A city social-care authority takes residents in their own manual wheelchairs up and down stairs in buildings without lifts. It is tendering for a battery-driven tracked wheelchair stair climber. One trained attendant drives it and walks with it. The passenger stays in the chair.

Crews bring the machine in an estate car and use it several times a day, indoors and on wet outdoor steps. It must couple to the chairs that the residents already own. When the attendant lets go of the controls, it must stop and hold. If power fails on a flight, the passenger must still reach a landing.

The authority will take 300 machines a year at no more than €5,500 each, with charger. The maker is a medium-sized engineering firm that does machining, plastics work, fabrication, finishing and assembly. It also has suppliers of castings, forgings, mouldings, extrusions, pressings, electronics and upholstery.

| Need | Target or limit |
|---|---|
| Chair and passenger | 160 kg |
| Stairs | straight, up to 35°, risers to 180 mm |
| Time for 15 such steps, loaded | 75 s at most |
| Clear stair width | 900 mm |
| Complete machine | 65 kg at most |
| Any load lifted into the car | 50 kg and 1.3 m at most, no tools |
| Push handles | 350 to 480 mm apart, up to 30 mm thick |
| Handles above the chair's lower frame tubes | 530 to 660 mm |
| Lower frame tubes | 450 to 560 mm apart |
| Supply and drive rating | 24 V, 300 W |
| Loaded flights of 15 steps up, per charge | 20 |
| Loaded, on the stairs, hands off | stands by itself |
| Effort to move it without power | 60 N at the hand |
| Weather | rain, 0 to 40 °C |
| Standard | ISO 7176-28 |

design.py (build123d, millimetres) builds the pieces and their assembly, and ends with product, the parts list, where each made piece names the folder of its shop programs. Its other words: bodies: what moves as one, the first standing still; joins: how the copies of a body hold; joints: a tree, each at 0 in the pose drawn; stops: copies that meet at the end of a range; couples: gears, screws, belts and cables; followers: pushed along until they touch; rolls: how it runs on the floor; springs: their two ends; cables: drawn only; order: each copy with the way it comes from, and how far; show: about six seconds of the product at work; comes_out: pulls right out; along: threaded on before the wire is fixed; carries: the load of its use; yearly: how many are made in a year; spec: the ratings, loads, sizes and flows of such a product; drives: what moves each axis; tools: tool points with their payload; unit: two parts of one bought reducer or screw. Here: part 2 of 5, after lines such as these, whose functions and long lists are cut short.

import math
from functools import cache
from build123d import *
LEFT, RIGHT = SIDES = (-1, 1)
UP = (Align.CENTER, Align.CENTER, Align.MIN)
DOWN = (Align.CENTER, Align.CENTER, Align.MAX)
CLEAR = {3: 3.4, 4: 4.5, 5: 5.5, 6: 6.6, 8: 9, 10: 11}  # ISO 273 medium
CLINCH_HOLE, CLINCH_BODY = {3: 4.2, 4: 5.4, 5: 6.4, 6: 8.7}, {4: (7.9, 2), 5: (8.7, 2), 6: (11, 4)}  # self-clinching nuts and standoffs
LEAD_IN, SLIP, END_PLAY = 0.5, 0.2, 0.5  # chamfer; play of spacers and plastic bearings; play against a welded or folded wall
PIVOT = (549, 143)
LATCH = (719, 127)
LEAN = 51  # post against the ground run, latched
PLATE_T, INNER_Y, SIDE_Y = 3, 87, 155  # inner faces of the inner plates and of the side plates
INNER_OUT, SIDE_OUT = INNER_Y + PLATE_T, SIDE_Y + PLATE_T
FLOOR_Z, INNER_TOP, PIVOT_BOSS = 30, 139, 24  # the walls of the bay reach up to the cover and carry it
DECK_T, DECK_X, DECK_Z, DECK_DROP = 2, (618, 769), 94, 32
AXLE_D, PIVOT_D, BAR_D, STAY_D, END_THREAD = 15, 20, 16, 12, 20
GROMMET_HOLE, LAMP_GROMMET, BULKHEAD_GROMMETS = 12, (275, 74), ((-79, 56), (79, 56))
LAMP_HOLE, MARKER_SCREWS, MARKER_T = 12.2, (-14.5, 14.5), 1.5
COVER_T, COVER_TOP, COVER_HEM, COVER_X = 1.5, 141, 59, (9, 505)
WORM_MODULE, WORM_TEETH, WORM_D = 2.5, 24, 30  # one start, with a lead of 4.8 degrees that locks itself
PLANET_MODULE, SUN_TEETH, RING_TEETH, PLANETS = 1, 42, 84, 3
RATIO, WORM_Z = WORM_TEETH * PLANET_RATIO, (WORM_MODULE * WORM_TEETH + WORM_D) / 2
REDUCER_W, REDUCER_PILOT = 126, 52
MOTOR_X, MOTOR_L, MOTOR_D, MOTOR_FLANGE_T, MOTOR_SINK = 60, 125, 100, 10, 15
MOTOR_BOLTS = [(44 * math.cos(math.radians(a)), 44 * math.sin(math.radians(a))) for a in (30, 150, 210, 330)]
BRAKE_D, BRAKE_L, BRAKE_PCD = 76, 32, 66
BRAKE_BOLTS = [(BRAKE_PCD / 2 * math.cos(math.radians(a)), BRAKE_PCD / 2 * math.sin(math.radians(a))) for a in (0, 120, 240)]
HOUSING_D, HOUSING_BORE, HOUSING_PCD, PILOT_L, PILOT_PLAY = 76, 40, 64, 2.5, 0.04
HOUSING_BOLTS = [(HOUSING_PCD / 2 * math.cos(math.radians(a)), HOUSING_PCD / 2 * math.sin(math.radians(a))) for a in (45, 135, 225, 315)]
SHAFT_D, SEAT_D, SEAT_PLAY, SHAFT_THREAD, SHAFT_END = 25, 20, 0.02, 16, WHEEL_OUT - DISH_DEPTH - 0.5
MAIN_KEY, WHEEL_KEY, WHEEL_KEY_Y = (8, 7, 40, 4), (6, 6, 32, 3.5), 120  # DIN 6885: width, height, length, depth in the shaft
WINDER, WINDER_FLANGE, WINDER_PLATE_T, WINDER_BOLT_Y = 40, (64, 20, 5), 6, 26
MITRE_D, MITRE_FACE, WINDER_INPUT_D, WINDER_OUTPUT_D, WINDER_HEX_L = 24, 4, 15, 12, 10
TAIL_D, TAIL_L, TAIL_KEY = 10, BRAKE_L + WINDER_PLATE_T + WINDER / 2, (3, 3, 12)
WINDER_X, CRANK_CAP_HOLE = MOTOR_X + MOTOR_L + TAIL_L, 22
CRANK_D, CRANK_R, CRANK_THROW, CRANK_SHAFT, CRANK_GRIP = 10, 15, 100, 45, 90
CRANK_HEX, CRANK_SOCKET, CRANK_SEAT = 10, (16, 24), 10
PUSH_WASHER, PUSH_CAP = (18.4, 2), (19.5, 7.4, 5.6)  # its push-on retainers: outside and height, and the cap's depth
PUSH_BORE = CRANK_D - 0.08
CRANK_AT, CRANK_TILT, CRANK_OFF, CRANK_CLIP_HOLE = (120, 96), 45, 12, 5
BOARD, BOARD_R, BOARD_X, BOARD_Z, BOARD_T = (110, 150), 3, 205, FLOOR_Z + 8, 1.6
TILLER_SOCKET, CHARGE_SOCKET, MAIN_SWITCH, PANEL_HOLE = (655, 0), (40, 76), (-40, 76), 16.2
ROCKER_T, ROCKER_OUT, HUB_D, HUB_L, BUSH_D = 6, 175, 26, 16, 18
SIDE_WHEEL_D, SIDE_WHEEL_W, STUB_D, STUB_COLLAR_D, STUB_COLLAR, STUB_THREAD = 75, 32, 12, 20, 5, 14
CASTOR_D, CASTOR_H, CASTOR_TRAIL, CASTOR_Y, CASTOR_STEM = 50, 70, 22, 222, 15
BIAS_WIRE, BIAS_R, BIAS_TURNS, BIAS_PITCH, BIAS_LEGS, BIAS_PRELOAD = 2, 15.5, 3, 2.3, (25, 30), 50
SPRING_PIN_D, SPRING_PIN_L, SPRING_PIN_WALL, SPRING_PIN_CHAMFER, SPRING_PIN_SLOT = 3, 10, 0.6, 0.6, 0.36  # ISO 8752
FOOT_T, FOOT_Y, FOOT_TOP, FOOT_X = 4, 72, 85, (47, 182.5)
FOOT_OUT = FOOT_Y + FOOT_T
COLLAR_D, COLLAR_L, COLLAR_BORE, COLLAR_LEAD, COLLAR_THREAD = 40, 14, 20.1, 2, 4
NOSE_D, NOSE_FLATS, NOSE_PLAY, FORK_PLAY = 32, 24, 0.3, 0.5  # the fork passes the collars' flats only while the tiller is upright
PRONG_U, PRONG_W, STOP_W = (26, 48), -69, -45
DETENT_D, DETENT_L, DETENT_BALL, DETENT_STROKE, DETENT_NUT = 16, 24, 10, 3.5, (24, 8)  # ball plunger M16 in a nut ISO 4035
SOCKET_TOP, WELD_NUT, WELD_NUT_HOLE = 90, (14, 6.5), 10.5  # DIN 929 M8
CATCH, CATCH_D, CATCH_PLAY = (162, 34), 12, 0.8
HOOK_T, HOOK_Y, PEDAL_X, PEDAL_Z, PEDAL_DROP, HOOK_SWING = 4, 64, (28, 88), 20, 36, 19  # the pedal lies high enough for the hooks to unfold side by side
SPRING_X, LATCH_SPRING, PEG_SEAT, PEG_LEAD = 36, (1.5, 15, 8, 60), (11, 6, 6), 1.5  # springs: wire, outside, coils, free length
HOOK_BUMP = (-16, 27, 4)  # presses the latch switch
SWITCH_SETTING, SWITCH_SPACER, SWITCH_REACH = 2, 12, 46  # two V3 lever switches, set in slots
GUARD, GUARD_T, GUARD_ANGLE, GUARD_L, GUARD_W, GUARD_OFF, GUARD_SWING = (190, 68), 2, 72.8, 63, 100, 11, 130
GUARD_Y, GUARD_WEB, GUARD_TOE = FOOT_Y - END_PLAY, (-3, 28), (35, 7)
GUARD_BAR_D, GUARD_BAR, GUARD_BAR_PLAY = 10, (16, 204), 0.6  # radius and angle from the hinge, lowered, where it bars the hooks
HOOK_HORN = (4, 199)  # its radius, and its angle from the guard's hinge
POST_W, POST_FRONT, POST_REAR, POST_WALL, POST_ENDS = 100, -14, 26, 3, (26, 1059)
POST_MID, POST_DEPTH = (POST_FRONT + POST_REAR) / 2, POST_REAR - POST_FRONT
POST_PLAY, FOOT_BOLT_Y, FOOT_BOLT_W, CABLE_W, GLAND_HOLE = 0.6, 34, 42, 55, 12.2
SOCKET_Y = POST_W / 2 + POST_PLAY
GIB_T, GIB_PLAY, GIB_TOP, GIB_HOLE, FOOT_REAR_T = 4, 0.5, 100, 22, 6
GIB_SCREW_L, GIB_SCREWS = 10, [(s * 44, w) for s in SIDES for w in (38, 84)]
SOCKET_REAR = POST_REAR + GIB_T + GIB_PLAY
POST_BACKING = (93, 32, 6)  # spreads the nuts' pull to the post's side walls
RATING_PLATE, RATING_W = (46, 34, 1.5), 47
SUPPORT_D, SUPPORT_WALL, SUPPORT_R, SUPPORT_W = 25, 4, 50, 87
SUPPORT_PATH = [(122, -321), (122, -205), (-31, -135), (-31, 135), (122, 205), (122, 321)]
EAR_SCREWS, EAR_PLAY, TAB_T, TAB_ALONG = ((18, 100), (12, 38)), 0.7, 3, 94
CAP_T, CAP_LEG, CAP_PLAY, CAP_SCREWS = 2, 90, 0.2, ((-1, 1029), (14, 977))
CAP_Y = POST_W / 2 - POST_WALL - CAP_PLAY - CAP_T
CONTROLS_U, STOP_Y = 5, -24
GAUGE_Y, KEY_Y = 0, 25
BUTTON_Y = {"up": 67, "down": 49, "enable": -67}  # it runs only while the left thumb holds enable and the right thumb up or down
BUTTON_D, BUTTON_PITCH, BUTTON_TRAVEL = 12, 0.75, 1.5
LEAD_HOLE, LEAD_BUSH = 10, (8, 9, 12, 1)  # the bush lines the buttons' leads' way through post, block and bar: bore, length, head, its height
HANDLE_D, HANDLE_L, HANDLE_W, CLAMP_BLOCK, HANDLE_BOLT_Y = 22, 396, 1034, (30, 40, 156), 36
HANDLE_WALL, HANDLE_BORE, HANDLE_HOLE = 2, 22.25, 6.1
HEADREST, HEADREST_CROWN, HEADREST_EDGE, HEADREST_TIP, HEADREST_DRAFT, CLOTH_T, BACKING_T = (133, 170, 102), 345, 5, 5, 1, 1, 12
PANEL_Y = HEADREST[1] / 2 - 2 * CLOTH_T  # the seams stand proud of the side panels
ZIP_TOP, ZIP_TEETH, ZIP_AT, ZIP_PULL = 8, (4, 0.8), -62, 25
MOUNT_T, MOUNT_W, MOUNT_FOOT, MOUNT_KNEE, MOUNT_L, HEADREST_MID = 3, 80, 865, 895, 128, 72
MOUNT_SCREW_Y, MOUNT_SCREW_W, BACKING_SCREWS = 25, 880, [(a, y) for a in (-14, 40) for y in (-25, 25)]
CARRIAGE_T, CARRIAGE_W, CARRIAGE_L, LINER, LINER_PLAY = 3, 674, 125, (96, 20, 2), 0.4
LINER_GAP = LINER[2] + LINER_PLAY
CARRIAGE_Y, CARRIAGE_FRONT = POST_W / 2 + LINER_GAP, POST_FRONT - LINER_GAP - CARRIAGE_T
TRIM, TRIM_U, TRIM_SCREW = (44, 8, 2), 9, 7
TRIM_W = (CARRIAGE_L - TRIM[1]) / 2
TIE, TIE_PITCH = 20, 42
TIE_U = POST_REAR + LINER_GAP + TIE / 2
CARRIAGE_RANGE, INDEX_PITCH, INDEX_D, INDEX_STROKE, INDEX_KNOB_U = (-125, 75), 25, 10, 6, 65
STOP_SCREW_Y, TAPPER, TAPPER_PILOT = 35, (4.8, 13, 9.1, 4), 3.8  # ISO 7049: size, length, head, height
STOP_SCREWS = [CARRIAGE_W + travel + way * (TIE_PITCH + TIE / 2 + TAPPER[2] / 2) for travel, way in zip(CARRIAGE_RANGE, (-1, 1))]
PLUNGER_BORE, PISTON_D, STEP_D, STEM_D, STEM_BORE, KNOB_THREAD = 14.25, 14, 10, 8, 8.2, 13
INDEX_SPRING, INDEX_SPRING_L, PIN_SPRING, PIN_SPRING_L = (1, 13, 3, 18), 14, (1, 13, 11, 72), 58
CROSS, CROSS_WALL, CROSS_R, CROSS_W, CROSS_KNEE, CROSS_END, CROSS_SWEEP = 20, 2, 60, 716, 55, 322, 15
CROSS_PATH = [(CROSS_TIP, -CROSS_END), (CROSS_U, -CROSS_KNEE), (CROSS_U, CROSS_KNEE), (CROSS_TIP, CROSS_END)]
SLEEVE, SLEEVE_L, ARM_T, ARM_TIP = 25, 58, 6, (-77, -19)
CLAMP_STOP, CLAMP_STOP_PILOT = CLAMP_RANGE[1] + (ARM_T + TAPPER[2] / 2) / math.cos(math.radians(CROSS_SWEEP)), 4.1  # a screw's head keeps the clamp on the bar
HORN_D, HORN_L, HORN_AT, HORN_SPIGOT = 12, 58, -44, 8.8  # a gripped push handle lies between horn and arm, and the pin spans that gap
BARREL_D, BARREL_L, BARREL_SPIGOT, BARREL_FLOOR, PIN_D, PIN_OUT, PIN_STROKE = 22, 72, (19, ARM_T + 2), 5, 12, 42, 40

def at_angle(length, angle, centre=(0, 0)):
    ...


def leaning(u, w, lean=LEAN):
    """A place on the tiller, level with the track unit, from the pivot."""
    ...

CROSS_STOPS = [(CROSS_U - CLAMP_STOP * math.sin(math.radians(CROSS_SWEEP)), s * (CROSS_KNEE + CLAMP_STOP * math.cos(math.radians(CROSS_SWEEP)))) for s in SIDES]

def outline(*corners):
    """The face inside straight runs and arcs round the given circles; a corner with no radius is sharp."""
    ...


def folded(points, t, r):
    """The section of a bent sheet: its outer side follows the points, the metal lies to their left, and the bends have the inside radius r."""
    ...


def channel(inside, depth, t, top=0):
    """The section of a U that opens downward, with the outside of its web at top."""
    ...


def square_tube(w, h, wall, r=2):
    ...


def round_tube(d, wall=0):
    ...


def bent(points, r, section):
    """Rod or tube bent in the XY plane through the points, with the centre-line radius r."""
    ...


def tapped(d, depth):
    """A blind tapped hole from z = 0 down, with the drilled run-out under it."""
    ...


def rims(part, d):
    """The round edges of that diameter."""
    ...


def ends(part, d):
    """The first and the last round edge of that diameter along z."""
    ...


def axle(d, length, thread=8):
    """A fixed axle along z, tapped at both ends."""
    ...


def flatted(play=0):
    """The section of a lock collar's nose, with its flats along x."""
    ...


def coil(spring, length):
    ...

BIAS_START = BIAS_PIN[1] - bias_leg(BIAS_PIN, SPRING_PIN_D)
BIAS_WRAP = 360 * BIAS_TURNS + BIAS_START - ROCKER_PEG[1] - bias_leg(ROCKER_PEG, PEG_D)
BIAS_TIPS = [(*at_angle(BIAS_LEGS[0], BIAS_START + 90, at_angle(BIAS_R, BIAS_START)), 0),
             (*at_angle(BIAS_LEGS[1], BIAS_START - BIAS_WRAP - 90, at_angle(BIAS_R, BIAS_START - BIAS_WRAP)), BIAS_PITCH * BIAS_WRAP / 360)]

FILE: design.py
@cache
def make_rocker_spring_left():
    """Lifts the castor once it leaves the floor, so that it clears the edges of the steps"""
    outer, inner = 2 * BIAS_R + BIAS_WIRE, 2 * BIAS_R - BIAS_WIRE
    with BuildPart() as spring:
        with Locations((0, 0, -BIAS_WIRE / 2)):
            add(make_ring(inner, outer, BIAS_TIPS[1][2] + BIAS_WIRE))
        for tip, length, heading in zip(BIAS_TIPS, BIAS_LEGS, (BIAS_START - 90, BIAS_START - BIAS_WRAP + 90)):
            with Locations(Plane(tip, z_dir=(*at_angle(1, heading), 0))):
                Cylinder(BIAS_WIRE / 2 - 0.01, length, align=UP)
    return spring.part


@cache
def make_rocker_spring_right():
    left = make_rocker_spring_left()
    with BuildPart() as spring:
        mirror(left, Plane.XY)
    return spring.part


ROCKER_END = ROCKER_OUT + END_PLAY


@cache
def make_rocker_axle():
    return axle(BAR_D, 2 * ROCKER_END)


# ---------------------------------------------------------------- latch

HOOK_CATCH, HOOK_GUARD = [(PIVOT[0] + x - LATCH[0], PIVOT[1] + z - LATCH[1]) for x, z in (CATCH, GUARD)]
LATCH_SPRING_L = LATCH[1] + PEDAL_Z - HOOK_T - DECK_Z
CLIP_T, CLIP_GROOVE, CLIP_SLOT = 1.3, 12, 1.35  # DIN 6799 12
CLIPS = (HOOK_Y - END_PLAY, INNER_Y - END_PLAY)


@cache
def make_latch():
    """Two hooks joined by the pedal. The throat is undercut by 3 degrees, so the load draws it shut.

    Each hook's back is hollowed about the guard's hinge: the lowered guard's bar stands there, and no push on the pedal can turn it away.
    """
    hollow = GUARD_BAR[0] + GUARD_BAR_D / 2 + GUARD_BAR_PLAY
    horn = at_angle(hollow + HOOK_HORN[0] + 0.05, HOOK_HORN[1], HOOK_GUARD)
    radial = math.degrees(math.atan2(HOOK_CATCH[1], HOOK_CATCH[0]))
    tip, throat = at_angle(6, radial + 90, at_angle(CATCH_D / 2 + CATCH_PLAY + 1.1, radial, HOOK_CATCH)), at_angle(1.5, radial - 90, HOOK_CATCH)
    (front, rear), bend, low = PEDAL_X, PEDAL_Z - 2 * HOOK_T, PEDAL_Z - PEDAL_DROP
    with BuildPart() as latch:
        with BuildSketch(*[Plane.XZ.offset(s * (HOOK_Y + HOOK_T / 2)) for s in SIDES]):
            add(outline((-16, DECK_Z - LATCH[1] + 5, 5), (8, low - 10, -10), (rear - 3, low + 3, 3), (rear, bend), (front, bend), (front - 2, bend - 2, -2), (14, PEDAL_Z - 2, 10), (10, 45, 10),
                        (*HOOK_GUARD, -hollow), (*horn, HOOK_HORN[0]), (*tip, 1.5), (*throat, -CATCH_D / 2 - CATCH_PLAY), HOOK_BUMP, (-24, -4, -10)))
            Circle(BAR_D / 2 + 0.15, mode=Mode.SUBTRACT)
        extrude(amount=HOOK_T / 2, both=True)
        with BuildSketch(Plane.YZ.offset(front)):
            add(channel(2 * HOOK_Y, 3 * HOOK_T, HOOK_T, PEDAL_Z))
        extrude(amount=rear - front)
        with Locations((SPRING_X, 0, PEDAL_Z)):
            Hole(PEG_SEAT[2] / 2 + 0.1)
    return latch.part


@cache
def make_latch_shaft():
    with BuildPart() as bar:
        Cylinder(BAR_D / 2, 2 * SIDE_OUT)
        chamfer(ends(bar, BAR_D), 1)
        with Locations(*[(0, 0, s * (y - CLIP_T / 2) - CLIP_SLOT / 2) for s in SIDES for y in CLIPS]):
            add(make_ring(CLIP_GROOVE, BAR_D + 2, CLIP_SLOT), mode=Mode.SUBTRACT)
    return bar.part


@cache
def make_latch_spring():
    return coil(LATCH_SPRING, LATCH_SPRING_L)


@cache
def make_lock_collar():
    """Its nose is keyed in the inner plate and is the journal that the tiller swings on. Leant back, the fork closes round it by itself."""
    with BuildPart() as collar:
        Cylinder(COLLAR_D / 2, COLLAR_L, align=DOWN)
        chamfer(ends(collar, COLLAR_D)[1], COLLAR_LEAD)
        chamfer(ends(collar, COLLAR_D)[0], LEAD_IN)
        with BuildSketch():
            add(flatted())
        extrude(amount=INNER_OUT - FOOT_Y + END_PLAY)
        Hole(COLLAR_BORE / 2)
        chamfer(ends(collar, COLLAR_BORE), LEAD_IN)
        with Locations(Plane.YZ.offset(COLLAR_D / 2) * Pos(0, -COLLAR_L / 2)):
            Hole(CLEAR[COLLAR_THREAD] / 2, COLLAR_D / 2)
    return collar.part


# ---------------------------------------------------------------- tiller


@cache
def make_foot():
    (front, rear), bend, sole = FOOT_X, FOOT_TOP - 2 * FOOT_T, LATCH[1] + BAR_D / 2 - PIVOT[1]
    prong_front, prong_rear = PRONG_U
    socket = (POST_REAR + POST_PLAY + FOOT_TOP * math.cos(math.radians(LEAN))) / math.sin(math.radians(LEAN))
    with BuildPart() as foot:
        with BuildSketch(*[Plane.XZ.offset(s * (FOOT_Y + FOOT_T / 2)) for s in SIDES]):
            add(outline((*leaning(-20, -22), 6), (*leaning(prong_front - 4, -48), -4), (*leaning(prong_front + 3, PRONG_W + 3), 3), (*leaning(prong_rear - 6, PRONG_W + 6), 6),
                        ((prong_rear + 6 + (sole - 6) * math.cos(math.radians(LEAN))) / math.sin(math.radians(LEAN)), sole - 6, -6), (178, sole + 8, 8), (*GUARD, 9), (rear, bend), (front, bend), (front, bend - 3), (38, bend - 6, 3), (0, 0, 26)))
            Circle((NOSE_D + NOSE_PLAY) / 2, mode=Mode.SUBTRACT)
            Rectangle(NOSE_FLATS + FORK_PLAY, 50, rotation=LEAN - 90, align=(Align.CENTER, Align.MAX), mode=Mode.SUBTRACT)
            for place, d in ((CATCH, CATCH_D + 0.2), (GUARD, 6.3), *[(leaning(*p), WELD_NUT_HOLE) for p in EAR_SCREWS]):
                with Locations(place):
                    Circle(d / 2, mode=Mode.SUBTRACT)
        extrude(amount=FOOT_T / 2, both=True)
        with BuildSketch(Plane.YZ.offset(front)):
            add(channel(2 * FOOT_Y, 2 * FOOT_T + 1, FOOT_T, FOOT_TOP))
        extrude(amount=rear - front)
        with BuildSketch(Plane.XY.offset(FOOT_TOP)):  # the post stands through the top
            Rectangle(2 * socket, 2 * SOCKET_Y)
        extrude(amount=-FOOT_T, mode=Mode.SUBTRACT)
        for seat in SWITCH_SEATS:
            with BuildSketch(Plane(seat)):
                with Locations(*SWITCH_HOLES):
                    SlotCenterToCenter(SWITCH_SETTING, CLEAR[3], rotation=90)
            extrude(amount=-FOOT_T, mode=Mode.SUBTRACT)
    return foot.part


@cache
def make_foot_front():
    half, side = POST_W / 2, SOCKET_Y + FOOT_T
    edge = [(FOOT_Y, POST_ENDS[0], 0), (FOOT_Y, 78, 0), (side + 2, 80, -2), (side, SOCKET_TOP, 0), (half + 1, SOCKET_TOP + 1, -1), (half - 4, 96, 4)]
    with BuildPart() as plate:
        with BuildSketch(Plane.YZ):
            add(outline(*edge, *[(-y, w, r) for y, w, r in reversed(edge)]))
            with Locations(*[(s * FOOT_BOLT_Y, FOOT_BOLT_W) for s in SIDES]):
                Circle(CLEAR[8] / 2, mode=Mode.SUBTRACT)
        extrude(amount=FOOT_T)
    return plate.part


@cache
def make_foot_rear():
    """Rear wall of the post's socket, tapped for the gib's screws"""
    with BuildPart() as plate:
        with BuildSketch(Plane.YZ):
            with Locations((0, POST_ENDS[0])):
                Rectangle(2 * FOOT_Y, GIB_TOP - POST_ENDS[0], align=(Align.CENTER, Align.MIN))
            with Locations((0, CABLE_W)):  # clears the cable gland
                Circle(GIB_HOLE / 2, mode=Mode.SUBTRACT)
            with Locations(*GIB_SCREWS):
                Circle(8 / 2, mode=Mode.SUBTRACT)
        extrude(amount=FOOT_REAR_T)
    return plate.part


@cache
def make_post_gib():
    with BuildPart() as gib:
        with BuildSketch(Plane.YZ):
            with Locations((0, POST_ENDS[0])):
                RectangleRounded(POST_W, GIB_TOP - POST_ENDS[0], 3, align=(Align.CENTER, Align.MIN))
            with Locations((0, CABLE_W)):  # the cable gland stands through it
                Circle(GIB_HOLE / 2, mode=Mode.SUBTRACT)
        extrude(amount=GIB_T)
    return gib.part


@cache
def make_post_backing():
    with BuildPart() as plate:
        with BuildSketch(Plane.YZ):
            RectangleRounded(*POST_BACKING[:2], 3)
            with Locations(*[(s * FOOT_BOLT_Y, 0) for s in SIDES]):
                Circle(CLEAR[8] / 2, mode=Mode.SUBTRACT)
        extrude(amount=POST_BACKING[2])
    return plate.part


@cache
def make_rating_plate():
    with BuildPart() as plate:
        with BuildSketch(Plane.YZ):
            RectangleRounded(*RATING_PLATE[:2], 2)
        extrude(amount=RATING_PLATE[2])
    return plate.part


@cache
def make_foot_side():
    """Ties the socket's front and rear walls together beside the post"""
    with BuildPart() as plate:
        with BuildSketch(Plane.XZ):
            with Locations((POST_FRONT, POST_ENDS[0])):
                Rectangle(SOCKET_REAR - POST_FRONT, SOCKET_TOP - POST_ENDS[0], align=Align.MIN)
        extrude(amount=FOOT_T / 2, both=True)
    return plate.part


@cache
def make_catch_pin():
    with BuildPart() as pin:
        Cylinder(CATCH_D / 2, 2 * FOOT_OUT)
        chamfer(ends(pin, CATCH_D), LEAD_IN)
    return pin.part


def guard_toe():
    """The angle from the guard's flap to its toes, which meet the catch pin when it is lowered."""
    (reach, r), pin = GUARD_TOE, math.dist(GUARD, CATCH)
    short = math.acos((reach ** 2 + pin ** 2 - (r + CATCH_D / 2) ** 2) / (2 * reach * pin))
    return math.degrees(math.atan2(CATCH[1] - GUARD[1], CATCH[0] - GUARD[0]) + short) + GUARD_SWING - GUARD_ANGLE


GUARD_BAR_AT = at_angle(GUARD_BAR[0], GUARD_BAR[1] + GUARD_SWING - GUARD_ANGLE)


@cache
def make_guard():
    """The latch's second lock. x runs from its hinge to its tip."""
    (root, end), bend = GUARD_WEB, GUARD_OFF - 2 * GUARD_T
    with BuildPart() as guard:
        with BuildSketch(Plane.YZ.offset(root)):
            add(channel(2 * (GUARD_Y - GUARD_T), GUARD_OFF - bend + 1, GUARD_T, GUARD_OFF))
        extrude(amount=end - root)
        with BuildSketch(*[Plane.XZ.offset(s * (GUARD_Y - GUARD_T / 2)) for s in SIDES]):
            add(outline((*GUARD_BAR_AT, 9), (*at_angle(GUARD_TOE[0], guard_toe()), GUARD_TOE[1]), (end, 0), (end, bend), (root, bend), (root, bend - 1), (-2, -1, 7)))
            for place, d in (((0, 0), 6.3), (GUARD_BAR_AT, GUARD_BAR_D + SLIP)):
                with Locations(place):
                    Circle(d / 2, mode=Mode.SUBTRACT)
        extrude(amount=GUARD_T / 2, both=True)
        with BuildSketch(Plane.XZ):  # the flap, with a lip for the finger
            add(folded([at_angle(10, 45, (GUARD_L - 4, GUARD_OFF)), (GUARD_L - 4, GUARD_OFF), (end, GUARD_OFF)], GUARD_T, GUARD_T))
        extrude(amount=GUARD_W / 2, both=True)
    return guard.part


@cache
def make_guard_bar():
    with BuildPart() as bar:
        Cylinder(GUARD_BAR_D / 2, 2 * GUARD_Y)
        chamfer(ends(bar, GUARD_BAR_D), LEAD_IN)
    return bar.part


@cache
def make_support_bar():
    return bent(SUPPORT_PATH, SUPPORT_R, round_tube(SUPPORT_D, SUPPORT_WALL))


@cache
def make_support_ear():
    centre = (SUPPORT_PATH[2][0], SUPPORT_W)
    with BuildPart() as ear:
        with BuildSketch(Plane.XZ):
            add(outline((*centre, 19), (*EAR_SCREWS[1], 11), (*EAR_SCREWS[0], 11)))
            with Locations((centre[0], centre[1] + EAR_PLAY / 2)):  # wide enough to pass the bends; the tube lies in its bottom
                Circle((SUPPORT_D + EAR_PLAY) / 2 + 0.05, mode=Mode.SUBTRACT)
            with Locations(*EAR_SCREWS):
                Circle(CLEAR[8] / 2, mode=Mode.SUBTRACT)
        extrude(amount=FOOT_T / 2, both=True)
    return ear.part


@cache
def make_strap_tab():
    with BuildPart() as tab:
        with BuildSketch():
            add(outline((-20, 0, 2), (20, 0, 2), (4, 16, 18), (2, 40, 13), (-2, 20, 18)))
            with Locations((2, 41)):
                Circle(8 / 2, mode=Mode.SUBTRACT)
        extrude(amount=TAB_T / 2, both=True)
    return tab.part


INDEX_HOLES = [CARRIAGE_W + travel for travel in range(CARRIAGE_RANGE[0], CARRIAGE_RANGE[1] + 1, INDEX_PITCH)]
POST_HOLES = [(POST_FRONT, CLEAR[8], [(s * FOOT_BOLT_Y, FOOT_BOLT_W) for s in SIDES]),
              (POST_FRONT, TAPPER_PILOT, [(s * MOUNT_SCREW_Y, MOUNT_SCREW_W) for s in SIDES]),
              (POST_REAR, GLAND_HOLE, [(0, CABLE_W)]),
              (POST_REAR, INDEX_D + SLIP, [(0, w) for w in INDEX_HOLES]),
              (POST_REAR, TAPPER_PILOT, [(STOP_SCREW_Y, w) for w in STOP_SCREWS]),
              (POST_REAR, LEAD_HOLE, [(0, HANDLE_W)]),
              (POST_REAR, CLEAR[6], [(s * HANDLE_BOLT_Y, HANDLE_W) for s in SIDES])]


@cache
def make_post():
    with BuildPart() as post:
        with BuildSketch(Plane.XY.offset(POST_ENDS[0])):
            with Locations((POST_MID, 0)):
                add(square_tube(POST_DEPTH, POST_W, POST_WALL))
        extrude(amount=POST_ENDS[1] - POST_ENDS[0])
        for face, d, places in POST_HOLES:
            with Locations(*[Plane.YZ.offset(face) * Pos(*p) for p in places]):
                Hole(d / 2, 2 * POST_WALL)
        with Locations(*[Plane.XZ * Pos(*p) for p in CAP_SCREWS]):
            Hole(CLEAR[5] / 2)
    return post.part


@cache
def make_head_cap():
    """The control panel: its legs go down inside the post."""
    with BuildPart() as cap:
        with BuildSketch(Plane.YZ.offset(POST_MID)):
            add(channel(2 * CAP_Y, CAP_LEG, CAP_T, POST_ENDS[1]))
        extrude(amount=POST_DEPTH / 2 - POST_WALL - 0.3, both=True)
        for y, d in ((STOP_Y, PANEL_HOLE), (GAUGE_Y, LAMP_HOLE), (KEY_Y, PANEL_HOLE)):
            with Locations((CONTROLS_U, y, POST_ENDS[1])):
                Hole(d / 2, 2 * CAP_T)
        with Locations(*[Plane.XZ * Pos(*p) for p in CAP_SCREWS]):
            Hole(CLINCH_HOLE[5] / 2)
    return cap.part


def button_holes(d):
    """From above for the travel buttons, and from the post for their leads, which run inside the handlebar."""
    with BuildPart() as holes:
        with Locations(*[Plane.ZX * Pos(-y, 0) for y in BUTTON_Y.values()]):
            Cylinder(d / 2, CLAMP_BLOCK[1], align=UP)
        with Locations(Plane.ZY):
            Cylinder(LEAD_HOLE / 2, CLAMP_BLOCK[0], align=UP)
    return holes.part


@cache
def make_handle_block():
    with BuildPart() as block:
        with BuildSketch():
            RectangleRounded(*CLAMP_BLOCK[:2], 2)
        extrude(amount=CLAMP_BLOCK[2] / 2, both=True)
        Hole(HANDLE_BORE / 2)
        with Locations(*[Plane.YZ * Pos(0, s * HANDLE_BOLT_Y) for s in SIDES]):
            Hole(CLEAR[6] / 2)
        add(button_holes(BUTTON_D), mode=Mode.SUBTRACT)
    return block.part


@cache
def make_handlebar():
    with BuildPart() as bar:
        with BuildSketch():
            add(round_tube(HANDLE_D, HANDLE_WALL))
        extrude(amount=HANDLE_L / 2, both=True)
        with Locations(*[Plane.YZ * Pos(0, s * HANDLE_BOLT_Y) for s in SIDES]):
            Hole(HANDLE_HOLE / 2)
        add(button_holes(BUTTON_D + END_PLAY), mode=Mode.SUBTRACT)
    return bar.part


@cache
def make_headrest_mount():
    """From the knee, on its outer face."""
    with BuildPart() as mount:
        with BuildSketch(Plane.XZ):
            add(folded([at_angle(MOUNT_L, 90 + HEADREST_TIP), (0, 0), (0, MOUNT_FOOT - MOUNT_KNEE)], MOUNT_T, MOUNT_T))
        extrude(amount=MOUNT_W / 2, both=True)
        with Locations(*[Plane.YZ * Pos(s * MOUNT_SCREW_Y, MOUNT_SCREW_W - MOUNT_KNEE) for s in SIDES]):
            Hole(CLEAR[5] / 2)
        with Locations(*[Rot(0, -HEADREST_TIP, 0) * Plane.YZ.location * Pos(y, HEADREST_MID + a) for a, y in BACKING_SCREWS]):
            Hole(CLEAR[4] / 2)
    return mount.part


def crown(inset):
    with BuildPart() as ball:
        with Locations(Pos(0, 0, HEADREST[2] - HEADREST_CROWN) * Rot(0, 90, 0)):
            Sphere(HEADREST_CROWN - inset)
    return ball.part


def cushion(inset, wide):
    """The headrest's shape from its back, set in by inset, and cut off square at its sides."""
    high, _, thick = HEADREST
    with BuildPart() as pad:
        with BuildSketch(Plane.XZ):
            Trapezoid(high - 2 * inset, thick + 1, 90 - HEADREST_DRAFT, align=(Align.CENTER, Align.MIN))
        extrude(amount=wide / 2, both=True)
        add(crown(inset), mode=Mode.INTERSECT)
        fillet(pad.faces().filter_by(GeomType.SPHERE)[0].edges().filter_by(lambda e: abs((e @ 0.5).Y) < 1), HEADREST_EDGE - inset)
    return pad.part


@cache
def make_headrest_cover():
    """The panel that runs over top, front and bottom. The seam allowances are turned in and left out"""
    with BuildPart() as cover:
        add(cushion(0, HEADREST[1]))
        add(cushion(CLOTH_T, HEADREST[1] + 2), mode=Mode.SUBTRACT)
        split(bisect_by=Plane.XY.offset(ZIP_TOP))
    return cover.part


@cache
def make_headrest_side():
    """A flat side panel; y runs forward from the headrest's back."""
    high, _, thick = HEADREST
    with BuildPart() as panel:
        with BuildSketch() as flat:
            Trapezoid(high - 2 * CLOTH_T, thick, 90 - HEADREST_DRAFT, align=(Align.CENTER, Align.MIN))
            with Locations((0, thick - HEADREST_CROWN)):
                Circle(math.sqrt((HEADREST_CROWN - CLOTH_T) ** 2 - (PANEL_Y + CLOTH_T) ** 2), mode=Mode.INTERSECT)
            fillet(flat.vertices().group_by(Axis.Y)[-1], HEADREST_EDGE)
            Rectangle(high, 2 * ZIP_TOP, mode=Mode.SUBTRACT)
        extrude(amount=CLOTH_T)
    return panel.part


@cache
def make_headrest_back():
    """The panel that the zip closes over the backing."""
    with BuildPart() as panel:
        with BuildSketch():
            RectangleRounded(HEADREST[0], 2 * (PANEL_Y + CLOTH_T), CLOTH_T)
            with Locations(*BACKING_SCREWS):
                Circle(CLEAR[5] / 2, mode=Mode.SUBTRACT)
        extrude(amount=CLOTH_T)
    return panel.part


@cache
def make_headrest_foam():
    high, _, thick = HEADREST
    with BuildPart() as foam:
        with BuildSketch():
            RectangleRounded(high - 2 * CLOTH_T, 2 * PANEL_Y, HEADREST_EDGE + 2)
        extrude(amount=thick + 1, taper=HEADREST_DRAFT)
        with Locations((0, 0, thick - HEADREST_CROWN)):
            Sphere(HEADREST_CROWN - CLOTH_T, mode=Mode.INTERSECT)
        fillet(foam.faces().filter_by(GeomType.SPHERE)[0].edges().filter_by(lambda e: e.bounding_box().max.Z < thick - 2 * CLOTH_T), HEADREST_EDGE - CLOTH_T)
        split(bisect_by=Plane.XY.offset(CLOTH_T + BACKING_T))
    return foam.part


@cache
def make_headrest_backing():
    with BuildPart() as board:
        with BuildSketch():
            RectangleRounded(HEADREST[0] - 2 * CLOTH_T - END_PLAY, 2 * PANEL_Y - END_PLAY, HEADREST_EDGE + 2)
            with Locations(*BACKING_SCREWS):
                Circle(3 / 2, mode=Mode.SUBTRACT)
        extrude(amount=BACKING_T)
    return board.part


# ---------------------------------------------------------------- carriage and clamps


@cache
def make_carriage():
    outer, rear = CARRIAGE_Y + CARRIAGE_T, TIE_U + TIE / 2 + 1
    with BuildPart() as carriage:
        with BuildSketch():
            add(folded([(rear, outer), (CARRIAGE_FRONT, outer), (CARRIAGE_FRONT, -outer), (rear, -outer)], CARRIAGE_T, CARRIAGE_T))
        extrude(amount=CARRIAGE_L / 2, both=True)
        for w, thread in ((-TIE_PITCH, 6), (0, 8), (TIE_PITCH, 6)):
            with Locations(Plane.XZ * Pos(TIE_U, w)):
                Hole(CLEAR[thread] / 2)
        with Locations(Plane.XZ * Pos(TRIM_U + TRIM_SCREW, TRIM_W)):
            Hole(3 / 2)
    return carriage.part


@cache
def make_carriage_trim():
    """Black strip along the carriage's top edge."""
    with BuildPart() as trim:
        with BuildSketch():
            RectangleRounded(*TRIM[:2], 1)
            with Locations((TRIM_SCREW, 0)):
                Circle(CLEAR[3] / 2, mode=Mode.SUBTRACT)
        extrude(amount=TRIM[2])
    return trim.part


def tie(thread):
    with BuildPart() as bar:
        Box(TIE, TIE, 2 * CARRIAGE_Y)
        with Locations(Pos(0, 0, CARRIAGE_Y), Pos(0, 0, -CARRIAGE_Y) * Rot(180, 0, 0)):
            add(tapped(thread, END_THREAD), mode=Mode.SUBTRACT)
    return bar.part


@cache
def make_carriage_tie():
    return tie(6)


INDEX_COLLAR = 5
INDEX_POCKET = INDEX_COLLAR + INDEX_SPRING_L - LINER_GAP
INDEX_PIN = (INDEX_D, INDEX_STROKE - 1.5, INDEX_COLLAR, INDEX_SPRING_L - INDEX_STROKE, INDEX_KNOB_U - POST_REAR)


@cache
def make_lock_tie():
    with BuildPart() as bar:
        add(tie(8))
        with Locations(Plane.ZY.offset(TIE / 2)):
            CounterBoreHole(STEM_BORE / 2, PLUNGER_BORE / 2, INDEX_POCKET)
    return bar.part


@cache
def make_liner():
    with BuildPart() as liner:
        with BuildSketch():
            RectangleRounded(*LINER[:2], 2)
        extrude(amount=LINER[2])
    return liner.part


def plunger(nose_d, nose, piston, step, stem):
    """A sprung pin: the nose lies below z = 0; above it are the piston, the step that limits its stroke, and the stem with M8 for the knob."""
    with BuildPart() as pin:
        Cylinder(nose_d / 2, nose, align=DOWN)
        Cylinder(PISTON_D / 2, piston, align=UP)
        Cylinder(STEP_D / 2, piston + step, align=UP)
        Cylinder(STEM_D / 2, stem + KNOB_THREAD, align=UP)
        chamfer([ends(pin, nose_d)[0], ends(pin, STEM_D)[1]], 1)
    return pin.part


@cache
def make_index_pin():
    return plunger(*INDEX_PIN)


@cache
def make_index_spring():
    return coil(INDEX_SPRING, INDEX_SPRING_L)

@cache
def make_crossbar():
    with BuildPart() as bar:
        add(bent(CROSS_PATH, CROSS_R, square_tube(CROSS, CROSS, CROSS_WALL)))
        with Locations(*[(u, y, CROSS / 2) for u, y in CROSS_STOPS]):
            Hole(CLAMP_STOP_PILOT / 2, 2 * CROSS_WALL)
    return bar.part


@cache
def make_clamp_sleeve():
    """Along z, ending at z = 0 in a mitre against the arm."""
    with BuildPart() as tube:
        with BuildSketch(Plane.XY.offset(-SLEEVE_L)):
            add(square_tube(SLEEVE, SLEEVE, CROSS_WALL))
        extrude(amount=SLEEVE_L + SLEEVE)
        split(bisect_by=Plane.XY.rotated((0, CROSS_SWEEP, 0)), keep=Keep.BOTTOM)
        with Locations(Plane.XZ * Pos(0, HORN_AT)):  # one hole takes the knob's screw, the other the horn
            Hole(CLEAR[8] / 2)
    return tube.part


@cache
def make_clamp_arm():
    with BuildPart() as arm:
        with BuildSketch(Plane.XZ):
            add(outline((*ARM_TIP, 15), (0, 0, 20)))
            with Locations((-ARM_T / 2 * math.tan(math.radians(CROSS_SWEEP)), 0)):
                Rectangle(CROSS + 3, CROSS + 1, mode=Mode.SUBTRACT)
            with Locations(ARM_TIP):
                Circle(BARREL_SPIGOT[0] / 2 + 0.1, mode=Mode.SUBTRACT)
        extrude(amount=ARM_T / 2, both=True)
    return arm.part


@cache
def make_clamp_horn():
    with BuildPart() as horn:
        Cylinder(HORN_D / 2, HORN_L, align=UP)
        chamfer(ends(horn, HORN_D)[1], 1)
        Cylinder(HORN_SPIGOT / 2, CROSS_WALL - 0.2, align=DOWN)
    return horn.part


@cache
def make_pin_barrel():
    spigot_d, spigot = BARREL_SPIGOT
    with BuildPart() as barrel:
        Cylinder(BARREL_D / 2, BARREL_L, align=UP)
        Cylinder(spigot_d / 2, spigot, align=DOWN)
        chamfer([ends(barrel, BARREL_D)[1], ends(barrel, spigot_d)[0]], LEAD_IN)
        with Locations(Pos(0, 0, -spigot) * Rot(180, 0, 0)):
            CounterBoreHole(STEM_BORE / 2, PLUNGER_BORE / 2, spigot + BARREL_L - BARREL_FLOOR)
    return barrel.part


PIN_PISTON = BARREL_L - BARREL_FLOOR - PIN_SPRING_L + ARM_T
CLAMP_PIN = (PIN_D, PIN_OUT, PIN_PISTON, PIN_SPRING_L - PIN_STROKE, ARM_T + BARREL_L)


@cache
def make_clamp_pin():
    return plunger(*CLAMP_PIN)


@cache
def make_pin_spring():
    return coil(PIN_SPRING, PIN_SPRING_L)


# ---------------------------------------------------------------- standard parts


@cache
def make_cap_screw(d, length):
    """ISO 4762"""
    head, key = {3: (5.5, 2.5), 4: (7, 3), 5: (8.5, 4), 6: (10, 5), 8: (13, 6)}[d]
    with BuildPart() as screw:
        Cylinder(head / 2, d, align=UP)
        Cylinder(d / 2, length, align=DOWN)
        chamfer([ends(screw, head)[1], ends(screw, d)[0]], 0.08 * d)
        with BuildSketch(Plane.XY.offset(d)):
            RegularPolygon(key / 2, 6, major_radius=False)
        extrude(amount=-0.55 * d, mode=Mode.SUBTRACT)
    return screw.part


@cache
def make_button_screw(d, length):
    """ISO 7380"""
    head, key = {4: (7.6, 2.5), 5: (9.5, 3), 6: (10.5, 4), 8: (14, 5)}[d]
    height = 0.55 * d
    with BuildPart() as screw:
        with BuildSketch(Plane.XZ):
            with BuildLine():
                Polyline((0.7 * key - 0.1 * d, height), (0, height), (0, -length), (d / 2 - 0.5, -length), (d / 2, 0.5 - length), (d / 2, 0), (head / 2, 0), (head / 2, 0.15 * height))
                RadiusArc((head / 2, 0.15 * height), (0.7 * key - 0.1 * d, height), -0.6 * head)
            make_face()
        revolve()
        with BuildSketch(Plane.XY.offset(height)):
            RegularPolygon(key / 2, 6, major_radius=False)
        extrude(amount=-0.6 * height, mode=Mode.SUBTRACT)
    return screw.part


@cache
def make_countersunk_screw(d, length):
    """ISO 10642"""
    with BuildPart() as screw:
        Cone(d / 2, 1.12 * d, 0.62 * d, align=DOWN)
        Cylinder(d / 2, length, align=DOWN)
        with BuildSketch():
            RegularPolygon(0.31 * d, 6, major_radius=False)
        extrude(amount=-0.44 * d, mode=Mode.SUBTRACT)
    return screw.part


@cache
def make_pan_screw(d, length, head, height):
    """ISO 7045 and ISO 7049"""
    with BuildPart() as screw:
        Cylinder(head / 2, height, align=UP)
        fillet(ends(screw, head)[1], 0.55 * height)
        Cylinder(d / 2, length, align=DOWN)
        with Locations(Pos(0, 0, height), Pos(0, 0, height) * Rot(0, 0, 90)):
            Box(0.5 * head, 0.12 * head, 0.55 * height, align=DOWN, mode=Mode.SUBTRACT)
    return screw.part


def hexagon(flats, height):
    with BuildPart() as prism:
        with BuildSketch():
            RegularPolygon(flats / 2, 6, major_radius=False)
        extrude(amount=height)
    return prism.part


@cache
def make_hex_bolt(d, length):
    """ISO 4017"""
    with BuildPart() as bolt:
        add(hexagon(*{6: (10, 4), 8: (13, 5.3)}[d]))
        Cylinder(d / 2, length, align=DOWN)
    return bolt.part


@cache
def make_lock_nut(d):
    """ISO 10511"""
    flats, body, height = {3: (5.5, 2.4, 4), 6: (10, 5.2, 7), 8: (13, 6.8, 9.2)}[d]
    with BuildPart() as nut:
        add(hexagon(flats, body))
        Cylinder(0.47 * flats, height, align=UP)
        fillet(ends(nut, 0.94 * flats)[1], 0.12 * d)
        Hole(d / 2)
    return nut.part


@cache
def make_dome_nut():
    """DIN 1587 M10"""
    with BuildPart() as nut:
        add(hexagon(16, 8))
        Cylinder(15.2 / 2, 12.4, align=UP)
        with Locations((0, 0, 12.4)):
            Sphere(15.2 / 2)
        Cylinder(10 / 2, 12, align=UP, mode=Mode.SUBTRACT)
    return nut.part


@cache
def make_set_screw():
    """ISO 4026 M8"""
    with BuildPart() as screw:
        Cylinder(8 / 2, GIB_SCREW_L, align=DOWN)
        chamfer(ends(screw, 8)[0], 0.6)
        with Locations((0, 0, -3.9)):
            add(hexagon(4, 3.9), mode=Mode.SUBTRACT)
    return screw.part


@cache
def make_push_cap():
    d, height, depth = PUSH_CAP
    with BuildPart() as cap:
        Cylinder(d / 2, height, align=UP)
        fillet(ends(cap, d)[1], 0.65 * height)
        Cylinder(PUSH_BORE / 2, depth, align=UP, mode=Mode.SUBTRACT)
    return cap.part


@cache
def make_panel_nut(d, flats, height):
    with BuildPart() as nut:
        add(hexagon(flats, height))
        Hole(d / 2)
    return nut.part


@cache
def make_ring(bore, d, height):
    """Washers, and the plain rings inside bought units."""
    with BuildPart() as ring:
        Cylinder(d / 2, height, align=UP)
        Hole(bore / 2)
    return ring.part


@cache
def make_clinch_nut(d):
    body, height = CLINCH_BODY[d]
    with BuildPart() as nut:
        Cylinder(body / 2, height, align=UP)
        Cylinder(CLINCH_HOLE[d] / 2, 0.9, align=DOWN)
        Hole(d / 2)
    return nut.part


@cache
def make_weld_nut():
    """DIN 929 M8"""
    with BuildPart() as nut:
        add(hexagon(*WELD_NUT))
        Cylinder(WELD_NUT_HOLE / 2 - 0.05, 0.9, align=DOWN)
        Hole(8 / 2)
    return nut.part


@cache
def make_spring_pin():
    """ISO 8752, as driven in."""
    with BuildPart() as pin:
        with Locations((0, 0, -SPRING_PIN_L / 2)):
            Cylinder(SPRING_PIN_D / 2, SPRING_PIN_L)
            chamfer(pin.edges().filter_by(GeomType.CIRCLE), SPRING_PIN_CHAMFER, 0.5 * SPRING_PIN_WALL)
            Cylinder(SPRING_PIN_D / 2 - SPRING_PIN_WALL, SPRING_PIN_L, mode=Mode.SUBTRACT)
        with Locations((0, -SPRING_PIN_D / 2, -SPRING_PIN_L / 2)):
            Box(SPRING_PIN_SLOT, SPRING_PIN_D, SPRING_PIN_L, mode=Mode.SUBTRACT)
    return pin.part


@cache
def make_standoff():
    return make_ring(3, CLINCH_HOLE[3], BOARD_Z - FLOOR_Z)


@cache
def make_e_clip():
    """DIN 6799 12"""
    with BuildPart() as clip:
        with BuildSketch():
            Circle(23 / 2)
            Circle(CLIP_GROOVE / 2, mode=Mode.SUBTRACT)
            Polygon((0, -5.2), (12, -5.2), (12, 5.2), (0, 5.2), align=None, mode=Mode.SUBTRACT)
        extrude(amount=CLIP_T)
    return clip.part


@cache
def make_detent_body():
    lip = 0.6  # rolled in, it keeps the ball
    with BuildPart() as body:
        Cylinder(DETENT_D / 2, DETENT_L, align=DOWN)
        chamfer(ends(body, DETENT_D), 1.3)
        Hole(DETENT_BALL / 2 - 0.06, lip)
        with Locations((0, 0, -lip)):
            Cylinder(DETENT_BALL / 2 + 0.05, 14.4, align=DOWN, mode=Mode.SUBTRACT)
        with Locations((0, 0, -DETENT_L)):
            Box(DETENT_D, 2.5, 3, align=UP, mode=Mode.SUBTRACT)
    return body.part


@cache
def make_detent_ball():
    with BuildPart() as ball:
        with Locations((0, 0, DETENT_STROKE - DETENT_BALL / 2)):
            Sphere(DETENT_BALL / 2)
    return ball.part


@cache
def make_crank_clip():
    """It takes a rod along x, and its barbed foot is pushed through the sheet under z = 0."""
    with BuildPart() as clip:
        with BuildSketch(Plane.YZ):
            Rectangle(8, CRANK_OFF, align=(Align.CENTER, Align.MIN))
            with Locations((0, CRANK_OFF)):
                Circle(CRANK_D / 2 + 1.5)
                Circle(CRANK_D / 2, mode=Mode.SUBTRACT)
                Rectangle(CRANK_D - 1.2, CRANK_D, align=(Align.CENTER, Align.MIN), mode=Mode.SUBTRACT)
        extrude(amount=5, both=True)
        Cylinder(CRANK_CLIP_HOLE / 2, COVER_T, align=DOWN)
        with Locations((0, 0, -COVER_T)):
            Cone(CRANK_CLIP_HOLE / 2 - 0.7, CRANK_CLIP_HOLE / 2 + 0.5, 4, align=DOWN)
        Box(CRANK_CLIP_HOLE + 2, 1.4, COVER_T + 4, align=DOWN, mode=Mode.SUBTRACT)
    return clip.part


@cache
def make_key(width, height, length):
    """DIN 6885 A, along z, standing on x = 0."""
    with BuildPart() as key:
        with BuildSketch(Plane.YZ):
            SlotOverall(length, width, rotation=90)
        extrude(amount=height)
    return key.part


@cache
def make_bearing_inner(bearing):
    bore, _, width, ring = bearing
    return make_ring(bore, ring, width)


@cache
def make_bearing_outer(bearing):
    _, outside, width, ring = bearing
    with BuildPart() as race:
        add(make_ring(ring + 0.2, outside, width))
        with Locations((0, 0, 0), (0, 0, width)):  # the seals lie below the faces
            Cylinder(0.42 * outside, 0.6, mode=Mode.SUBTRACT)
    return race.part


@cache
def make_rocker_bush():
    with BuildPart() as bush:
        Cylinder(BUSH_D / 2, HUB_L, align=UP)
        Cylinder(24 / 2, 1, align=DOWN)
        Hole(BAR_D / 2 + 0.03)
    return bush.part


@cache
def make_grommet(panel):
    with BuildPart() as grommet:
        with Locations((0, 0, 1), (0, 0, -panel - 1)):
            Cylinder(15 / 2, 2)
        fillet(grommet.edges().filter_by(GeomType.CIRCLE), 0.8)
        Cylinder(GROMMET_HOLE / 2, panel, align=DOWN)
        Hole(8 / 2)
    return grommet.part


@cache
def make_lead_bush():
    bore, length, head, high = LEAD_BUSH
    with BuildPart() as bush:
        Cylinder(LEAD_HOLE / 2, length, align=DOWN)
        Cylinder(head / 2, high, align=UP)
        Hole(bore / 2)
    return bush.part


GLAND_H, GLAND_THREAD, GLAND_NUT = 22, 8, (18, 5)


@cache
def make_cable_gland():
    """M12 x 1.5"""
    with BuildPart() as gland:
        add(hexagon(15, 3.5))
        with Locations((0, 0, 5.5)):
            Cylinder(16.7 / 2, GLAND_H - 5.5, align=UP)
        fillet(ends(gland, 16.7)[1], 3)
        Cylinder(12 / 2, 5.5, align=UP)
        Cylinder(12 / 2, GLAND_THREAD, align=DOWN)
        Hole(6.5 / 2)
    return gland.part


@cache
def make_tube_plug(size, wall, square):
    with BuildPart() as plug:
        for inset, height in ((0, 3 if square else 4), (wall - 0.045, -11 if square else -13)):
            with BuildSketch():
                if square:
                    RectangleRounded(size - 2 * inset, size - 2 * inset, 0.2 if inset else 2)
                else:
                    Circle(size / 2 - inset)
            extrude(amount=height)
        fillet(plug.faces().sort_by(Axis.Z)[-1].edges(), 1.2)
        Cylinder(size / 2 - wall - 2, 13, align=DOWN, mode=Mode.SUBTRACT)
    return plug.part


# ---------------------------------------------------------------- gearmotor

WORM = Plane((0, 0, WORM_Z), x_dir=(0, 0, -1), z_dir=(1, 0, 0))  # along the worm and the motor, from over the drive axis
LIP = 1.4  # how much smaller a seal's lip is than its shaft
WORM_BEARINGS = ((12, 32, 10, -28), (20, 42, 12, 36))  # 7201 and 7004, angular contact: bore, outside, width, place
OUTPUT_BEARING, OUTPUT_SEAL, WORM_SEAL = (35, 55, 10, 43), (35, 47, 7, 53), (20, 35, 7, 49)
# The worm stage passes only a third of the output's torque; the planets beside it, on the hollow output, give the rest.
WORM_WHEEL_D, WORM_WHEEL_W, SUN_HUB = WORM_MODULE * WORM_TEETH, 20, 44
SUN_D, INTERNAL_D, INTERNAL_OUT = PLANET_MODULE * SUN_TEETH, PLANET_MODULE * RING_TEETH, 91
PLANET_Y, PLANET_W, PLANET_PIN, CARRIER_D, MESH = 19, 16, 8, 76, 0.2  # gears are drawn MESH short of their pitch circles
PLANET_PLACES = [at_angle((SUN_D + INTERNAL_D) / 4, k * 360 / PLANETS) for k in range(PLANETS)]


@cache
def make_reducer_case():
    face, seal, bearing = REDUCER_W / 2, OUTPUT_SEAL[3], OUTPUT_BEARING[3]
    with BuildPart() as case:
        for d, start, end in ((HOUSING_D, -face, 18 - face), (60, -face, 0), (78, -17, 13), (INTERNAL_OUT + 5, 13, face - 17), (HOUSING_D, 0, face)):
            with Locations(Plane.ZX.offset(start)):
                Cylinder(d / 2, end - start, align=UP)
        for d, start, end in ((40, -32, 0), (44, -22, 30), (50, 26, MOTOR_X), (MOTOR_D, MOTOR_X - MOTOR_FLANGE_T, MOTOR_X)):
            with Locations(WORM.offset(start)):
                Cylinder(d / 2, end - start, align=UP)
        for d, start, end in ((OUTPUT_SEAL[1], -face, face), (OUTPUT_BEARING[1], -seal, -bearing), (OUTPUT_BEARING[1], bearing, seal), (70, -13, PLANET_Y), (INTERNAL_OUT, PLANET_Y, bearing)):
            with Locations(Plane.ZX.offset(start)):  # oil bath, and the way for the hollow shaft
                Cylinder(d / 2, end - start, align=UP, mode=Mode.SUBTRACT)
        for side in (Plane.XZ.offset(face), Plane.ZX.offset(face)):
            with Locations(side):
                Cylinder(REDUCER_PILOT / 2, 3, align=DOWN, mode=Mode.SUBTRACT)
                with Locations(*HOUSING_BOLTS):
                    Cylinder(6 / 2, 16, align=DOWN, mode=Mode.SUBTRACT)
        for d, start, length in ((22, -29, 2), (37, -18, 54), (WORM_SEAL[1], 47, 10), (50, MOTOR_X - 3, 3), *[(d, at, width) for _, d, width, at in WORM_BEARINGS]):
            with Locations(WORM.offset(start)):
                Cylinder(d / 2, length, align=UP, mode=Mode.SUBTRACT)
        with Locations(*[WORM.offset(MOTOR_X) * Pos(b, a) for a, b in MOTOR_BOLTS]):
            Cylinder(5 / 2, MOTOR_FLANGE_T, align=DOWN, mode=Mode.SUBTRACT)
    return case.part


@cache
def make_reducer_worm():
    """Along z."""
    with BuildPart() as worm:
        for d, start, end in ((11.96, -28, -18), (18, -18, 0), (WORM_D, -17, 17), (24, 0, 36), (19.96, 36, MOTOR_X - 3)):
            with Locations((0, 0, start)):
                Cylinder(d / 2, end - start, align=UP)
        with Locations(*[(0, 0, (k - 0.75) * math.pi * WORM_MODULE) for k in range(-1, 3)]):
            add(make_ring(WORM_D - 2.4 * WORM_MODULE, WORM_D + 1, math.pi * WORM_MODULE / 2), mode=Mode.SUBTRACT)
        with Locations((0, 0, MOTOR_X)):
            Cylinder(11 / 2, 25, align=DOWN, mode=Mode.SUBTRACT)
            Box(7.3, 4, 25, align=(Align.MIN, Align.CENTER, Align.MAX), mode=Mode.SUBTRACT)
    return worm.part


@cache
def make_reducer_wheel():
    with BuildPart() as wheel:
        Cylinder(WORM_WHEEL_D / 2 - MESH, WORM_WHEEL_W)
        Hole(SUN_HUB / 2)
    return wheel.part


@cache
def make_reducer_sun():
    """Carries the worm wheel, and turns on the hollow output."""
    with BuildPart() as sun:
        for d, start, end in ((40, 0.1 - OUTPUT_BEARING[3], 0), (SUN_HUB, -12, PLANET_Y - 1), (SUN_D - MESH, 0, PLANET_Y + PLANET_W + 0.4)):
            with Locations((0, 0, start)):
                Cylinder(d / 2, end - start, align=UP)
        Hole(OUTPUT_BEARING[0] / 2 + 0.02)
    return sun.part


@cache
def make_reducer_carrier():
    """The hollow output, with the planets' pins."""
    disc = PLANET_Y + PLANET_W + 0.5
    with BuildPart() as carrier:
        Cylinder(OUTPUT_BEARING[0] / 2 - 0.02, REDUCER_W - 4)
        with Locations((0, 0, disc)):
            Cylinder(CARRIER_D / 2, OUTPUT_BEARING[3] - disc - 1, align=UP)
            Cylinder(40 / 2, OUTPUT_BEARING[3] - disc - 0.05, align=UP)
            with Locations(*PLANET_PLACES):
                Cylinder(PLANET_PIN / 2, disc - PLANET_Y, align=DOWN)
        Hole(SHAFT_D / 2)
        Box(SHAFT_D / 2 + 3.3, MAIN_KEY[0], REDUCER_W, align=(Align.MIN, Align.CENTER, Align.CENTER), mode=Mode.SUBTRACT)
    return carrier.part


@cache
def make_crank_cap():
    """A closed grommet, which a fingernail lifts out of the cover."""
    with BuildPart() as cap:
        Cylinder(CRANK_CAP_HOLE / 2 + 2, 1.2, align=UP)
        fillet(ends(cap, CRANK_CAP_HOLE + 4)[1], 1)
        Cylinder(CRANK_CAP_HOLE / 2, COVER_T, align=DOWN)
        with Locations((0, 0, -COVER_T)):
            Cone(CRANK_CAP_HOLE / 2 - 0.5, CRANK_CAP_HOLE / 2 + 0.8, 2, align=DOWN)
        Cylinder(CRANK_CAP_HOLE / 2 - 1.5, COVER_T + 2, align=DOWN, mode=Mode.SUBTRACT)
    return cap.part


@cache
def make_seal(shaft, d, width):
    with BuildPart() as seal:
        add(make_ring(shaft + 2, d, width))
        with Locations((0, 0, 1)):
            add(make_ring(shaft - LIP, d - 2, 1))
    return seal.part


MOTOR_LEADS = (0, -MOTOR_D / 2 - 5, MOTOR_L - 20)


@cache
def make_motor_stator():
    with BuildPart() as motor:
        Cylinder(MOTOR_D / 2, MOTOR_L, align=UP)
        chamfer(ends(motor, MOTOR_D), 1)
        Cylinder(49.96 / 2, 2.5, align=DOWN)
        with Locations(Plane.XZ * Pos(0, MOTOR_LEADS[2])):  # brush caps, with the terminals
            Cylinder(9, -2 * MOTOR_LEADS[1])
        for d, start, length in ((66, 14, 76), (76, 90, 22), (12.2, -3, MOTOR_L + 3)):
            with Locations((0, 0, start)):
                Cylinder(d / 2, length, align=UP, mode=Mode.SUBTRACT)
        with Locations(*[(b, a, MOTOR_L) for a, b in MOTOR_BOLTS]):  # tie screws draw it onto the reducer
            CounterBoreHole(CLEAR[5] / 2, 9 / 2, MOTOR_SINK)
        with Locations(*[(x, y, MOTOR_L) for x, y in BRAKE_BOLTS]):
            Cylinder(4 / 2, 11, align=DOWN, mode=Mode.SUBTRACT)
    return motor.part


@cache
def make_motor_rotor():
    with BuildPart() as rotor:
        for d, start, end in ((11, -23, -3), (12, -3, MOTOR_L - 0.5), (64, 20, 84), (54, 14.3, 89.7), (30, 89, 111.7), (TAIL_D, 100, MOTOR_L + TAIL_L)):
            with Locations((0, 0, start)):
                Cylinder(d / 2, end - start, align=UP)
        with Locations((3, 0, -13)):
            add(make_key(4, 4, 16))
        with Locations((3.2, 0, MOTOR_L + 8), (3.2, 0, MOTOR_L + TAIL_L - 8)):  # for the brake and for the winder
            add(make_key(*TAIL_KEY))
    return rotor.part


@cache
def make_brake_body():
    with BuildPart() as body:
        with Locations((0, 0, BRAKE_L)):
            Cylinder(BRAKE_D / 2, BRAKE_L - 9.65, align=DOWN)
            chamfer(ends(body, BRAKE_D)[1], 0.8)
            Cylinder(24, 0.8, align=DOWN, mode=Mode.SUBTRACT)
        with Locations(*BRAKE_BOLTS):
            Cylinder(7 / 2, 10, align=UP)
            Hole(4.3 / 2)
        Hole(19 / 2)
    return body.part


@cache
def make_brake_plate():
    with BuildPart() as plate:
        with Locations((0, 0, 5.5)):
            add(make_ring(19, BRAKE_D - 1, 4))
        with Locations(*BRAKE_BOLTS):
            Hole(7.4 / 2)
    return plate.part


@cache
def make_brake_disc():
    with BuildPart() as disc:
        Cylinder(57 / 2, 5.5, align=UP)
        Cylinder(18 / 2, 14, align=UP)
        Hole(TAIL_D / 2)
        Box(6.4, TAIL_KEY[0], 14, align=(Align.MIN, Align.CENTER, Align.MIN), mode=Mode.SUBTRACT)
    return disc.part


@cache
def make_winder_case():
    """From its middle, with the input along z and the output toward -x."""
    long, wide, thick = WINDER_FLANGE
    with BuildPart() as case:
        Box(WINDER, WINDER, WINDER)
        fillet(case.edges().filter_by(Axis.Z), 3)
        with BuildSketch(Plane.XY.offset(-WINDER / 2)):
            SlotOverall(long, wide, rotation=90)
            with Locations(*[(0, s * WINDER_BOLT_Y) for s in SIDES]):
                Circle(CLEAR[5] / 2, mode=Mode.SUBTRACT)
        extrude(amount=thick)
        Box(MITRE_D + 2, MITRE_D + 2, MITRE_D + 2, mode=Mode.SUBTRACT)
        Hole(WINDER_INPUT_D / 2 + 0.02)
        with Locations(Plane.ZY):
            Cylinder(WINDER_OUTPUT_D / 2 + 0.02, WINDER, align=UP, mode=Mode.SUBTRACT)
    return case.part


def mitre_gear():
    """On +z, from the point where the two axes meet; its hub bears on the case."""
    outer, inner = MITRE_D / 2, MITRE_D / 2 - MITRE_FACE
    with BuildPart() as gear:
        with BuildSketch(Plane.XZ):
            Polygon((0, inner), (inner - MESH, inner), (outer - MESH, outer), (inner + 1, outer + 0.95), (0, outer + 0.95), align=None)
        revolve()
    return gear.part


@cache
def make_winder_input():
    with BuildPart() as shaft:
        Cylinder(WINDER_INPUT_D / 2, WINDER - 1)
        with Locations(Rot(180, 0, 0)):
            add(mitre_gear())
        Hole(TAIL_D / 2)
        Box(6.4, TAIL_KEY[0], WINDER, align=(Align.MIN, Align.CENTER, Align.CENTER), mode=Mode.SUBTRACT)
    return shaft.part


@cache
def make_winder_output():
    """Its hexagon takes the emergency crank."""
    with BuildPart() as shaft:
        add(mitre_gear())
        with Locations((0, 0, MITRE_D / 2)):
            Cylinder(WINDER_OUTPUT_D / 2, (WINDER - MITRE_D) / 2 + 1, align=UP)
        with Locations((0, 0, WINDER / 2 + 1)):
            add(hexagon(CRANK_HEX, WINDER_HEX_L))
    return shaft.part


# ---------------------------------------------------------------- wheels, knobs, grips and belt


@cache
def make_side_wheel_hub():
    with BuildPart() as hub:
        Cylinder(62 / 2, SIDE_WHEEL_W, align=UP)
        with Locations((0, 0, 0), (0, 0, SIDE_WHEEL_W - 8)):
            add(make_ring(25, 53, 8), mode=Mode.SUBTRACT)
        fillet(rims(hub, 53), 2)
        Hole(STUB_D / 2 + 0.1)
    return hub.part


@cache
def make_side_wheel_tyre():
    with BuildPart() as tyre:
        add(make_ring(62, SIDE_WHEEL_D, SIDE_WHEEL_W))
        fillet(ends(tyre, SIDE_WHEEL_D), 4)
    return tyre.part


CASTOR_AXLE = (CASTOR_TRAIL, 0, CASTOR_D / 2 - CASTOR_H)


@cache
def make_castor_head():
    with BuildPart() as head:
        Cylinder(36 / 2, 4, align=DOWN)
        fillet(ends(head, 36)[1], 2)
        Cylinder(12 / 2, 8.4, align=DOWN)
        with Locations((0, 0, -6.4)):
            Cylinder(17 / 2, 2, align=DOWN)
        Cylinder(10 / 2, CASTOR_STEM, align=UP)
    return head.part


@cache
def make_castor_fork():
    with BuildPart() as fork:
        with BuildSketch(Plane.XY.offset(-4.2)):
            Circle(36 / 2)
            Circle(12.2 / 2, mode=Mode.SUBTRACT)
        extrude(amount=-2)
        with Locations((0, 0, -14)):  # the skirt
            add(make_ring(32, 36, 9))
        with BuildSketch(Plane.XZ.offset(15), Plane.XZ.offset(-15)):
            add(outline((-14, -5), (-4, -19, 6), (CASTOR_AXLE[0], CASTOR_AXLE[2], 7), (25, -19, 3), (14, -5)))
        extrude(amount=1, both=True)
        with Locations(Pos(*CASTOR_AXLE) * Rot(90, 0, 0)):
            Cylinder(10 / 2, 37)
            Cylinder(10 / 2, 28, mode=Mode.SUBTRACT)
            Cylinder(6 / 2, 28)
    return fork.part


@cache
def make_castor_wheel():
    with BuildPart() as wheel:
        Cylinder(CASTOR_D / 2, 24)
        fillet(ends(wheel, CASTOR_D), 3.6)
        Cylinder(37 / 2, 24, mode=Mode.SUBTRACT)
        Cylinder(37 / 2, 9)
        Cylinder(14 / 2, 27.6)
        Hole(6.2 / 2)
    return wheel.part


@cache
def make_ball_knob():
    """DIN 319 C40, M8"""
    with BuildPart() as ball:
        with Locations((0, 0, 17)):
            Sphere(20)
        split(bisect_by=Plane.XY)
        Cylinder(8 / 2, 15.5, align=UP, mode=Mode.SUBTRACT)
    return ball.part


STAR_STUD = 30


@cache
def make_star_knob():
    """DIN 6336, 40"""
    with BuildPart() as knob:
        with BuildSketch(Plane.XY.offset(13)) as star:
            Circle(20)
            with PolarLocations(22.4, 7):
                Circle(6, mode=Mode.SUBTRACT)
            fillet(star.vertices(), 2.4)
        extrude(amount=13)
        with Locations((0, 0, -24)):
            Sphere(50, mode=Mode.INTERSECT)
        Cylinder(14 / 2, 13, align=UP)
        Cylinder(9 / 2, 15, align=UP, mode=Mode.SUBTRACT)
    return knob.part


@cache
def make_star_knob_stud():
    with BuildPart() as stud:
        Cylinder(9 / 2, 15, align=UP)
        Cylinder(8 / 2, STAR_STUD, align=DOWN)
        chamfer(ends(stud, 8)[0], 0.75)
    return stud.part
